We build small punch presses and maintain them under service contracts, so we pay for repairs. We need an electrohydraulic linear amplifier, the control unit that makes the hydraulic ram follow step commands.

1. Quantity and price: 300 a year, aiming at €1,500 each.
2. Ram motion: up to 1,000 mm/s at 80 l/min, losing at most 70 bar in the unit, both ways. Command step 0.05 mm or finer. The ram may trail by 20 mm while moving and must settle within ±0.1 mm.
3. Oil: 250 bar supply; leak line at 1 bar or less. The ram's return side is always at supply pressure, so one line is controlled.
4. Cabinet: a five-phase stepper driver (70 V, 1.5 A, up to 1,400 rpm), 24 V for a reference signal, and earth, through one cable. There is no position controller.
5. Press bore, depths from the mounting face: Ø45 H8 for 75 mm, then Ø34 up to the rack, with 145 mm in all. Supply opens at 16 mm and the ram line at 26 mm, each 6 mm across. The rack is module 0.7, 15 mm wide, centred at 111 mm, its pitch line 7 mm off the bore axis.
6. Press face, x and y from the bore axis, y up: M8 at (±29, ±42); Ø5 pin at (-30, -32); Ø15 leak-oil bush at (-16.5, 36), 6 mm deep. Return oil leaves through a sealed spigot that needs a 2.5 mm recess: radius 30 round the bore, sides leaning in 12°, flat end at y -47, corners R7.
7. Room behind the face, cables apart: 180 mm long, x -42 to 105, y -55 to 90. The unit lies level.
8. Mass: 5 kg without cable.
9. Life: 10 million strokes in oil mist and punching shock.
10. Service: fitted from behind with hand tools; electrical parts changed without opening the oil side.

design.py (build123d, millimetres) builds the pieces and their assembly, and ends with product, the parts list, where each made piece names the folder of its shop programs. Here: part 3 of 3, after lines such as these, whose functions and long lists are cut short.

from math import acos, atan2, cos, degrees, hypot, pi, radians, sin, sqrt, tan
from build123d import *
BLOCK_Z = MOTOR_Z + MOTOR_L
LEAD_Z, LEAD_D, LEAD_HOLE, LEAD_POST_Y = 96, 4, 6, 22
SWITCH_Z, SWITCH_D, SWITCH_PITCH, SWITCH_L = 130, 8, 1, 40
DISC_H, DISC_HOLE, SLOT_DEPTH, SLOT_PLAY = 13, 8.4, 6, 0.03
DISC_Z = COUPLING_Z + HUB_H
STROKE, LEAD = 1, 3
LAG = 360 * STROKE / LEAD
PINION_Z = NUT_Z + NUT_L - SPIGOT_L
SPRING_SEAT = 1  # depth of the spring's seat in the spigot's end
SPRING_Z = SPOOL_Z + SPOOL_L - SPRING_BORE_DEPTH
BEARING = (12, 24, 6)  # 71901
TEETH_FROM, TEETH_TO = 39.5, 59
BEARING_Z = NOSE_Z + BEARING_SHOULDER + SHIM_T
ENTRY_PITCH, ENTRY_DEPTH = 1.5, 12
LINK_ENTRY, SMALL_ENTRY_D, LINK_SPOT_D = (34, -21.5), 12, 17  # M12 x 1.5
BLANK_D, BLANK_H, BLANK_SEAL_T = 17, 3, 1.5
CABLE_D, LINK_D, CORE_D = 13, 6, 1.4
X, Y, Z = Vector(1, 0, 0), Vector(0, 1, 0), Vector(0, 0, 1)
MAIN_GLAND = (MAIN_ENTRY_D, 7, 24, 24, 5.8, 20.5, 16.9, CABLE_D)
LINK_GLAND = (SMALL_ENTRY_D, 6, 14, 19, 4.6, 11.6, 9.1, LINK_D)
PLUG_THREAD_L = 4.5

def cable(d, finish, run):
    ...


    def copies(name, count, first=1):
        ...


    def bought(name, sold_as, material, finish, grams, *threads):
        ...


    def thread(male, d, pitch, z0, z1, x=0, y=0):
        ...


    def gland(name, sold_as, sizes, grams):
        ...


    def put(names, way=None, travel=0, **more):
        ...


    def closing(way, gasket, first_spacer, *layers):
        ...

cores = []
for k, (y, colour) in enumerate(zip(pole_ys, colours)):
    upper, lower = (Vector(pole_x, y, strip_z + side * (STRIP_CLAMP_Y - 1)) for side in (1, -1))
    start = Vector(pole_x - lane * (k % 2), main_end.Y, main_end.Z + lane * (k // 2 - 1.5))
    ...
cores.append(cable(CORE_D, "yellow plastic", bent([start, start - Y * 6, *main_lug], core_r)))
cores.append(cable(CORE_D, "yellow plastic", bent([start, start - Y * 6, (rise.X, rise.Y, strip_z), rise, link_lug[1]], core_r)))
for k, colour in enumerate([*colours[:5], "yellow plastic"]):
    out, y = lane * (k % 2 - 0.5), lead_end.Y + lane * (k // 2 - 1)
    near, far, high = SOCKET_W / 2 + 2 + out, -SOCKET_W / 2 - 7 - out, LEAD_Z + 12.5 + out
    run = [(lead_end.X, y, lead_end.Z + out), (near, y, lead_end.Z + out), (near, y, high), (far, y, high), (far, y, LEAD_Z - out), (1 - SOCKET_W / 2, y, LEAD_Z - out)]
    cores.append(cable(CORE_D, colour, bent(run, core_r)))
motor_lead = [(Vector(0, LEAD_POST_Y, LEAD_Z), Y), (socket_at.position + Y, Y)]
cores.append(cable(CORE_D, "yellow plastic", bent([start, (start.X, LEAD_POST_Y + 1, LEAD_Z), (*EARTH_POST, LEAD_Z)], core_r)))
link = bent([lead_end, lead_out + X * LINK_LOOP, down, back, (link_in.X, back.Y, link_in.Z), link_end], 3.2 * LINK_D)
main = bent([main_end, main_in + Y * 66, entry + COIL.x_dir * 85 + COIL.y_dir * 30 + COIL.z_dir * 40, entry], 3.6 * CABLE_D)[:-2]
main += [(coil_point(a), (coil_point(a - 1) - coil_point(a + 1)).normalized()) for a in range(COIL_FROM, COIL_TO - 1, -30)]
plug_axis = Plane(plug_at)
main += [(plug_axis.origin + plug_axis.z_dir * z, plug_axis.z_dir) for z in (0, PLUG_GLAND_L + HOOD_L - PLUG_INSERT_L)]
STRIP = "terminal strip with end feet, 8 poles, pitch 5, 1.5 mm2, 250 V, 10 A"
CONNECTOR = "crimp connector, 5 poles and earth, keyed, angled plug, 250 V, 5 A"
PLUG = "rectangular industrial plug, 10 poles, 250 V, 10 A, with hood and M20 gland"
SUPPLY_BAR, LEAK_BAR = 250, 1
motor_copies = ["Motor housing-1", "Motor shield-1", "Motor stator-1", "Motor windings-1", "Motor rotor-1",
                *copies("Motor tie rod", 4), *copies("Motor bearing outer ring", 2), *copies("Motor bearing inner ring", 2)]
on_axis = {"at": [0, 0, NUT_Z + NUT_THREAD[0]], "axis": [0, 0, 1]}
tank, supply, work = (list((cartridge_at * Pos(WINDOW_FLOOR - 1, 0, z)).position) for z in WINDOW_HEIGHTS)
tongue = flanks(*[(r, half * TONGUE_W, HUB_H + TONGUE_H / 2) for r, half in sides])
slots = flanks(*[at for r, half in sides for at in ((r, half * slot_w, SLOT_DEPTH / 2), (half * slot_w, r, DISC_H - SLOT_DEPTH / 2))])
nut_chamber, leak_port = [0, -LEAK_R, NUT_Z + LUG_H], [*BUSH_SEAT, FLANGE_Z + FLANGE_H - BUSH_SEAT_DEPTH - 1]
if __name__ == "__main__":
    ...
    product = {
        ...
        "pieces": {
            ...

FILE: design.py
            **bought("Key", "parallel key DIN6885 A 2 x 2 x 10, steel C45", "steel C45", "bright steel", 0.3),
            "Block screw": {"bought": "ISO4762 M5x30", "finish": "blackened steel"},
            "Plate screw": {"bought": "ISO4762 M5x16", "finish": "blackened steel"},
            "End screw": {"bought": "ISO4762 M4x25", "finish": "blackened steel"},
            "Box screw": {"bought": "ISO4762 M4x12"},
            "Lead box screw": {"bought": "ISO4762 M4x25"},
            "Bracket screw": {"bought": "ISO4762 M3x8", "finish": "zinc steel"},
            "Socket screw": {"bought": "ISO4762 M3x8"},
            "Earth screw": {"bought": "ISO4762 M3x10", "finish": "blackened steel"},
            "Strip screw": {"bought": "ISO4762 M2x8"},
            "Lid screw": {"bought": "ISO7045 M3x8"},
            "Cover screw": {"bought": "ISO10642 M3x8"},
            "Coupling set screw": {"bought": "ISO4026 M4x8"},
            "Damper set screw": {"bought": "ISO4026 M3x5"},
            "Washer": {"bought": "ISO7089 M3"},
            **bought("Earth washer", "serrated lock washer DIN 6798 A, M3, 3.2 x 6 x 0.4", "spring steel", "zinc steel", 0.06),
            **bought("Bonding washer", "serrated lock washer DIN 6798 A, M4, 4.3 x 8 x 0.5", "spring steel", "zinc steel", 0.13),
            **bought("Gasket spacer", "spacer washer 3.2 x 5 x 0.5", "stainless steel", "stainless steel", 0.05),
            "Earth nut": {"bought": "ISO4032 M3"},
            "Switch nut": {"bought": "ISO4035 M8x1"},
            **bought("Reference switch", "inductive proximity switch M8 x 1 x 40, flush, 24 V, 10 mA, PNP, 1.5 mm", "stainless steel", "stainless steel", 12,
                     thread(True, SWITCH_D, SWITCH_PITCH, 0, SWITCH_L - 2)),
            **bought("Terminal strip housing", STRIP, "pa6", "white plastic", 4),
            **bought("Terminal strip clamps", STRIP, "brass", "brass", 6),
            **bought("Earth lug", "crimp ring terminal M3, bare, 0.5-1.5 mm2", "copper, tinned", "tin", 0.4),
            **bought("Vent plug", "membrane vent plug M12 x 1.5, IP67", "pa6", "#77756a plastic", 5, thread(True, SMALL_ENTRY_D, ENTRY_PITCH, 0, -PLUG_THREAD_L)),
            **bought("Blanking plug", "slotted blanking plug M12 x 1.5", "brass", "nickel-plated", 10,
                     thread(True, SMALL_ENTRY_D, ENTRY_PITCH, 0, -PLUG_THREAD_L - BLANK_SEAL_T)),
            **bought("Plug washer", "sealing washer for M12 entries, 12 x 17 x 1.5", "pa6", "black plastic", 0.2),
            **gland("Main gland", "nickel-plated screw gland M20 x 1.5 for 13 mm cable, IP68", MAIN_GLAND, (27.6, 1.5, 18)),

            **gland("Link gland", "nickel-plated screw gland M12 x 1.5 for 6 mm cable, IP68", LINK_GLAND, (8.7, 0.4, 5.7)),
            **bought("Lead grommet", "rubber sleeve grommet for 4 mm cable, 6 mm hole, 20 long", "rubber CR", "black rubber", 0.4),
            **bought("Motor socket", CONNECTOR, "pa6", "white plastic", 2.5),
            **bought("Motor plug", CONNECTOR, "pa6", "white plastic", 1.2),
            **bought("Plug gland", PLUG, "brass", "nickel-plated", 55),
            **bought("Plug hood", PLUG, "aluminium", "#cfcfcb paint", 85),
            **bought("Plug insert", PLUG, "PC", "grey plastic", 30),
            **bought("Cable tie", "nylon cable tie, 4.8 wide, 250 long", "pa66", "natural white nylon", 1.75),
        },
        "tolerances": {"Coupling": tongue, "Spool driver": tongue, "Coupling disc": slots},
        "bodies": {
            "frame": ["Flange-1"],
            "rotor": ["Motor rotor-1", *copies("Motor bearing inner ring", 2), "Key-1", "Coupling-1", "Coupling set screw-1", "Coupling disc-1",
                      "Damper-1", "Damper set screw-1"],
            "spool": ["Spool-1", "Spool driver-1", "Driver pin-1", "Stop pin-1"],
            "feedback": ["Pinion shaft-1", "Spacer-1", *copies("Bearing inner ring", 2), "Lock nut-1", "Nut sleeve-1", "Cross pin-1", "Backlash spring-1"],
        },
        # Every screw, post, plug and fine thread is set with medium-strength threadlocker, which also seals the return plugs,
        # the gland and the screws through the boxes' walls. It is no join here, because a spanner undoes it
        "joins": [
            ["Dowel-1", "Flange-1", "press"], ["Drain plug-1", "Flange-1", "press"], ["Stop pin-1", "Spool-1", "press"], ["Key-1", "Motor rotor-1", "press"],
            ["Driver pin-1", "Spool driver-1", "press"], ["Driver pin-1", "Spool-1", "press"],
            ["Cross pin-1", "Nut sleeve-1", "press"], ["Cross pin-1", "Pinion shaft-1", "press"],
            ["Shaft seal-1", "Seal carrier-1", "press"], ["Pinion seal-1", "Bearing gland-1", "press"], ["Lead grommet-1", "Lead box-1", "press"],
            *[[name, "Pinion shaft-1", "press"] for name in copies("Bearing inner ring", 2)],
        ],
        # The machine's ram turns the pinion through its rack. Neither is drawn, so the pinion is the motor's angle less the lag
        "joints": [
            {"name": "motor", "type": "hinge", "on": "frame", "moves": "rotor", "at": [0, 0, BLOCK_Z], "axis": [0, 0, 1]},
            {"name": "opening", "type": "slide", "on": "rotor", "moves": "spool", "at": [0, 0, DISC_Z + DISC_H - 2 * STROKE], "axis": [0, 0, 1], "range": [-STROKE, STROKE]},
            {"name": "lag", "type": "screw", "on": "spool", "moves": "feedback", **on_axis, "pitch": LEAD, "range": [-LAG, LAG]},
        ],
        "loops": [{"between": ["frame", "feedback"], "at": [0, 0, BEARING_Z + BEARING[2]], "axis": [0, 0, 1]}],
        "stops": [{"joint": "lag", "at": at, "between": ["Stop pin-1", "Nut sleeve-1"]} for at in (-LAG, LAG)],
        "springs": [{"copy": "Backlash spring-1", "from": ["feedback", [0, 0, PINION_Z + SPRING_SEAT]], "to": ["spool", [0, 0, SPRING_Z]]}],
        "drives": [{"joint": "motor", "by": ["Motor stator-1", "Motor rotor-1"], "rated": 0.9, "peak": 1.0, "speed": 8400, "brake": False}],
        "tools": [{"on": "Pinion shaft-1", "at": [0, 0, PINION_Z + (TEETH_FROM + TEETH_TO) / 2], "payload_kg": 0}],  # the ram's piston carries the load
        # Supply, all from the machine's cabinet through the plug and the main cable:
        #   70 V, 1.5 A a phase from the chopper driver: poles 1 to 5 of the strip, link cable, motor plug and lead, windings.
        #   24 V, 10 mA from the controller: poles 6 and 7 to the reference switch, whose signal returns on pole 8.
        #   Protective earth: a lug on the box's earth screw; from a second lug there the link's sixth core, the motor plug's earth pole
        #   and the lead to the post in the motor's housing. Serrated washers bond the anodised lead box and its lid.
        # The cabinet fuses both supplies, and the driver trips on a short circuit.
        # The machine's stop button cuts the driver and dumps the oil; the unit has no brake, encoder or fan.
        "cables": [cable(CABLE_D, "black plastic", main), cable(LINK_D, "black plastic", link), cable(LEAD_D, "black plastic", motor_lead), *cores],
        "order": [
            put("Flange-1"),
            put("Dowel-1", -Z, 20),
            put("Drain plug-1", Y, 10),
            {"group": "sleeve", "steps": [  # the plugs are tight before the bore is gauged
                put("Cartridge-1"), put(copies("Return plug", 4), -Z, 20),
                put("Foot O-ring-1", Z, 80), put("O-ring-4", Z, 80), put("Nose O-ring-1", Z, 15)]},
            put("@sleeve", -Z, 90),
            {"group": "train", "steps": [
                put("Pinion shaft-1"),
                put("Spacer-1", -Z, 45),
                {"group": "gland", "steps": [put("Bearing gland-1"), put("Pinion seal-1", -Z, 8)]},
                put("@gland", -Z, 40),  # from this end the lip never meets the teeth
                put(["Bearing inner ring-2", "Bearing outer ring-2"], -Z, 30),
                put(["Bearing inner ring-1", "Bearing outer ring-1"], -Z, 25),
                put("Lock nut-1", -Z, 20),
                put("Nut sleeve-1", -Z, 15),
                put("Cross pin-1", Y, 25),
                put("Backlash spring-1", -Z, 30),
                put("Spool-1", -Z, 24, lead=LEAD, at=on_axis["at"]),
                put("Stop pin-1", X, 15)]},
            {"group": "head", "steps": [put("Nose-1"), put("Null shim-1", Z, 30), put("@train", Z, 140)]},
            put("@head", Z, 105),
            {"group": "carrier", "steps": [put("Seal carrier-1"), put("Shaft seal-1", Z, 12), put("Carrier O-ring-1", Z, 12)]},
            put("@carrier", -Z, 35),
            put("Spool driver-1", -Z, 15),
            put("Driver pin-1", Y, 30),
            put("Block-1", -Z, 25),
            put(copies("Block screw", 4), -Z, 50),
            {"group": "drive", "steps": [
                put(motor_copies),
                put("Key-1", -X, 10),
                put("Coupling-1", Z, 20),
                put("Coupling set screw-1", X, 15),
                put("Coupling disc-1", Z, 10),
                put("Damper-1", -Z, 20),
                put("Damper set screw-1", X, 20)]},
            put("@drive", -Z, 40),
            put(copies("Post", 4), -Z, 90),
            put("End block-1", -Z, 25),
            put(copies("End screw", 4), -Z, 35),
            *[step for k, way in ((1, -Y), (2, Y)) for step in (put(f"Side plate-{k}", way, 15), put(copies("Plate screw", 4, 4 * k - 3), way, 25))],
            {"group": "box", "steps": [put("Connection box-1"), put("Window O-ring-1", -X, 10)]},
            put("@box", X, 20),
            put(copies("Box screw", 2), X, 60),
            put("Reference switch-1", X, 80),
            put("Switch nut-1", X, 50),
            put("Earth screw-1", Z, 12),
            put("Earth washer-1", -Z, 50),
            put("Earth lug-1", -Z, 50),
            put("Earth lug-2", -Z, 50),
            put("Earth nut-1", -Z, 50),
            {"group": "terminals", "steps": [
                put("Terminal bracket-1"), put(["Terminal strip housing-1", "Terminal strip clamps-1"], X, 10), put(copies("Strip screw", 2), X, 15)]},
            put("@terminals", X, 40),
            put(copies("Washer", 2), -Y, 10),
            put(copies("Bracket screw", 2), -Y, 12),
            put("Vent plug-1", Z, 12),
            put(["Main gland body-1", "Main gland seal-1", "Main gland nut-1"], Y, 12),
            put(["Link gland body-1", "Link gland seal-1", "Link gland nut-1"], Y, 12),
            *closing(-Z, "Cover gasket-1", 5, "Box cover-1", copies("Cover screw", 4)),
            *closing(X, "Lid gasket-1", 1, "Box lid-1", copies("Lid screw", 4)),
            put("Adapter plate-1", Y, 25),
            {"group": "leads", "steps": [
                put("Lead box-1"),
                put("Lead grommet-1", -Y, 25),
                put(["Link gland body-2", "Link gland seal-2", "Link gland nut-2"], X, 12),
                put("Plug washer-1", -X, 10),
                put("Blanking plug-1", -X, 10)]},
            put("@leads", Y, 35),
            put(copies("Bonding washer", 2), Y, 30),
            put(copies("Lead box screw", 2), Y, 55),
            put("Motor socket-1", Y, 30),
            put(copies("Socket screw", 2), Y, 35),
            put("Motor plug-1", Y, 25),
            *closing(Y, "Lead box gasket-1", 9, "Lead box lid-1", copies("Earth washer", 4, 2), copies("Lid screw", 4, 5)),
            *[put(name, in_place="opened") for name in copies("Back-up ring", 3)],
            *[put(name, Z, 130) for name in copies("O-ring", 3)],
            put(["Plug gland-1", "Plug hood-1", "Plug insert-1"], plug_axis.z_dir, 30),
            put(copies("Cable tie", 2), in_place="tied"),  # round the coil, for shipping
        ],
        "show": [
            {"move": {"motor": LAG, "lag": -LAG}, "seconds": 0.8},
            {"move": {"motor": 720}, "seconds": 1.6, "steady": True},
            {"move": {"lag": 0}, "seconds": 0.7},
            {"move": {"motor": 720 - LAG, "lag": LAG}, "seconds": 0.8},
            {"move": {"motor": 0}, "seconds": 1.6, "steady": True},
            {"move": {"lag": 0}, "seconds": 0.7},
        ],
        "spec": {
            "grams": 4500,  # an estimate from sizes and materials, without the cable
            "volts": 70,
            "loads": [{"in": "Cartridge-1", "bar": SUPPLY_BAR}, {"joint": "motor", "newton_metres": 1}],
            "flows": [{"of": "oil", "bar": SUPPLY_BAR, "in": supply, "out": work, "open": {"lag": -LAG}, "shut": {"lag": 0}},
                      {"of": "oil", "bar": SUPPLY_BAR, "in": work, "out": tank, "open": {"lag": LAG}, "shut": {"lag": 0}},
                      {"of": "oil", "bar": LEAK_BAR, "in": nut_chamber, "out": leak_port}],
        },
    }
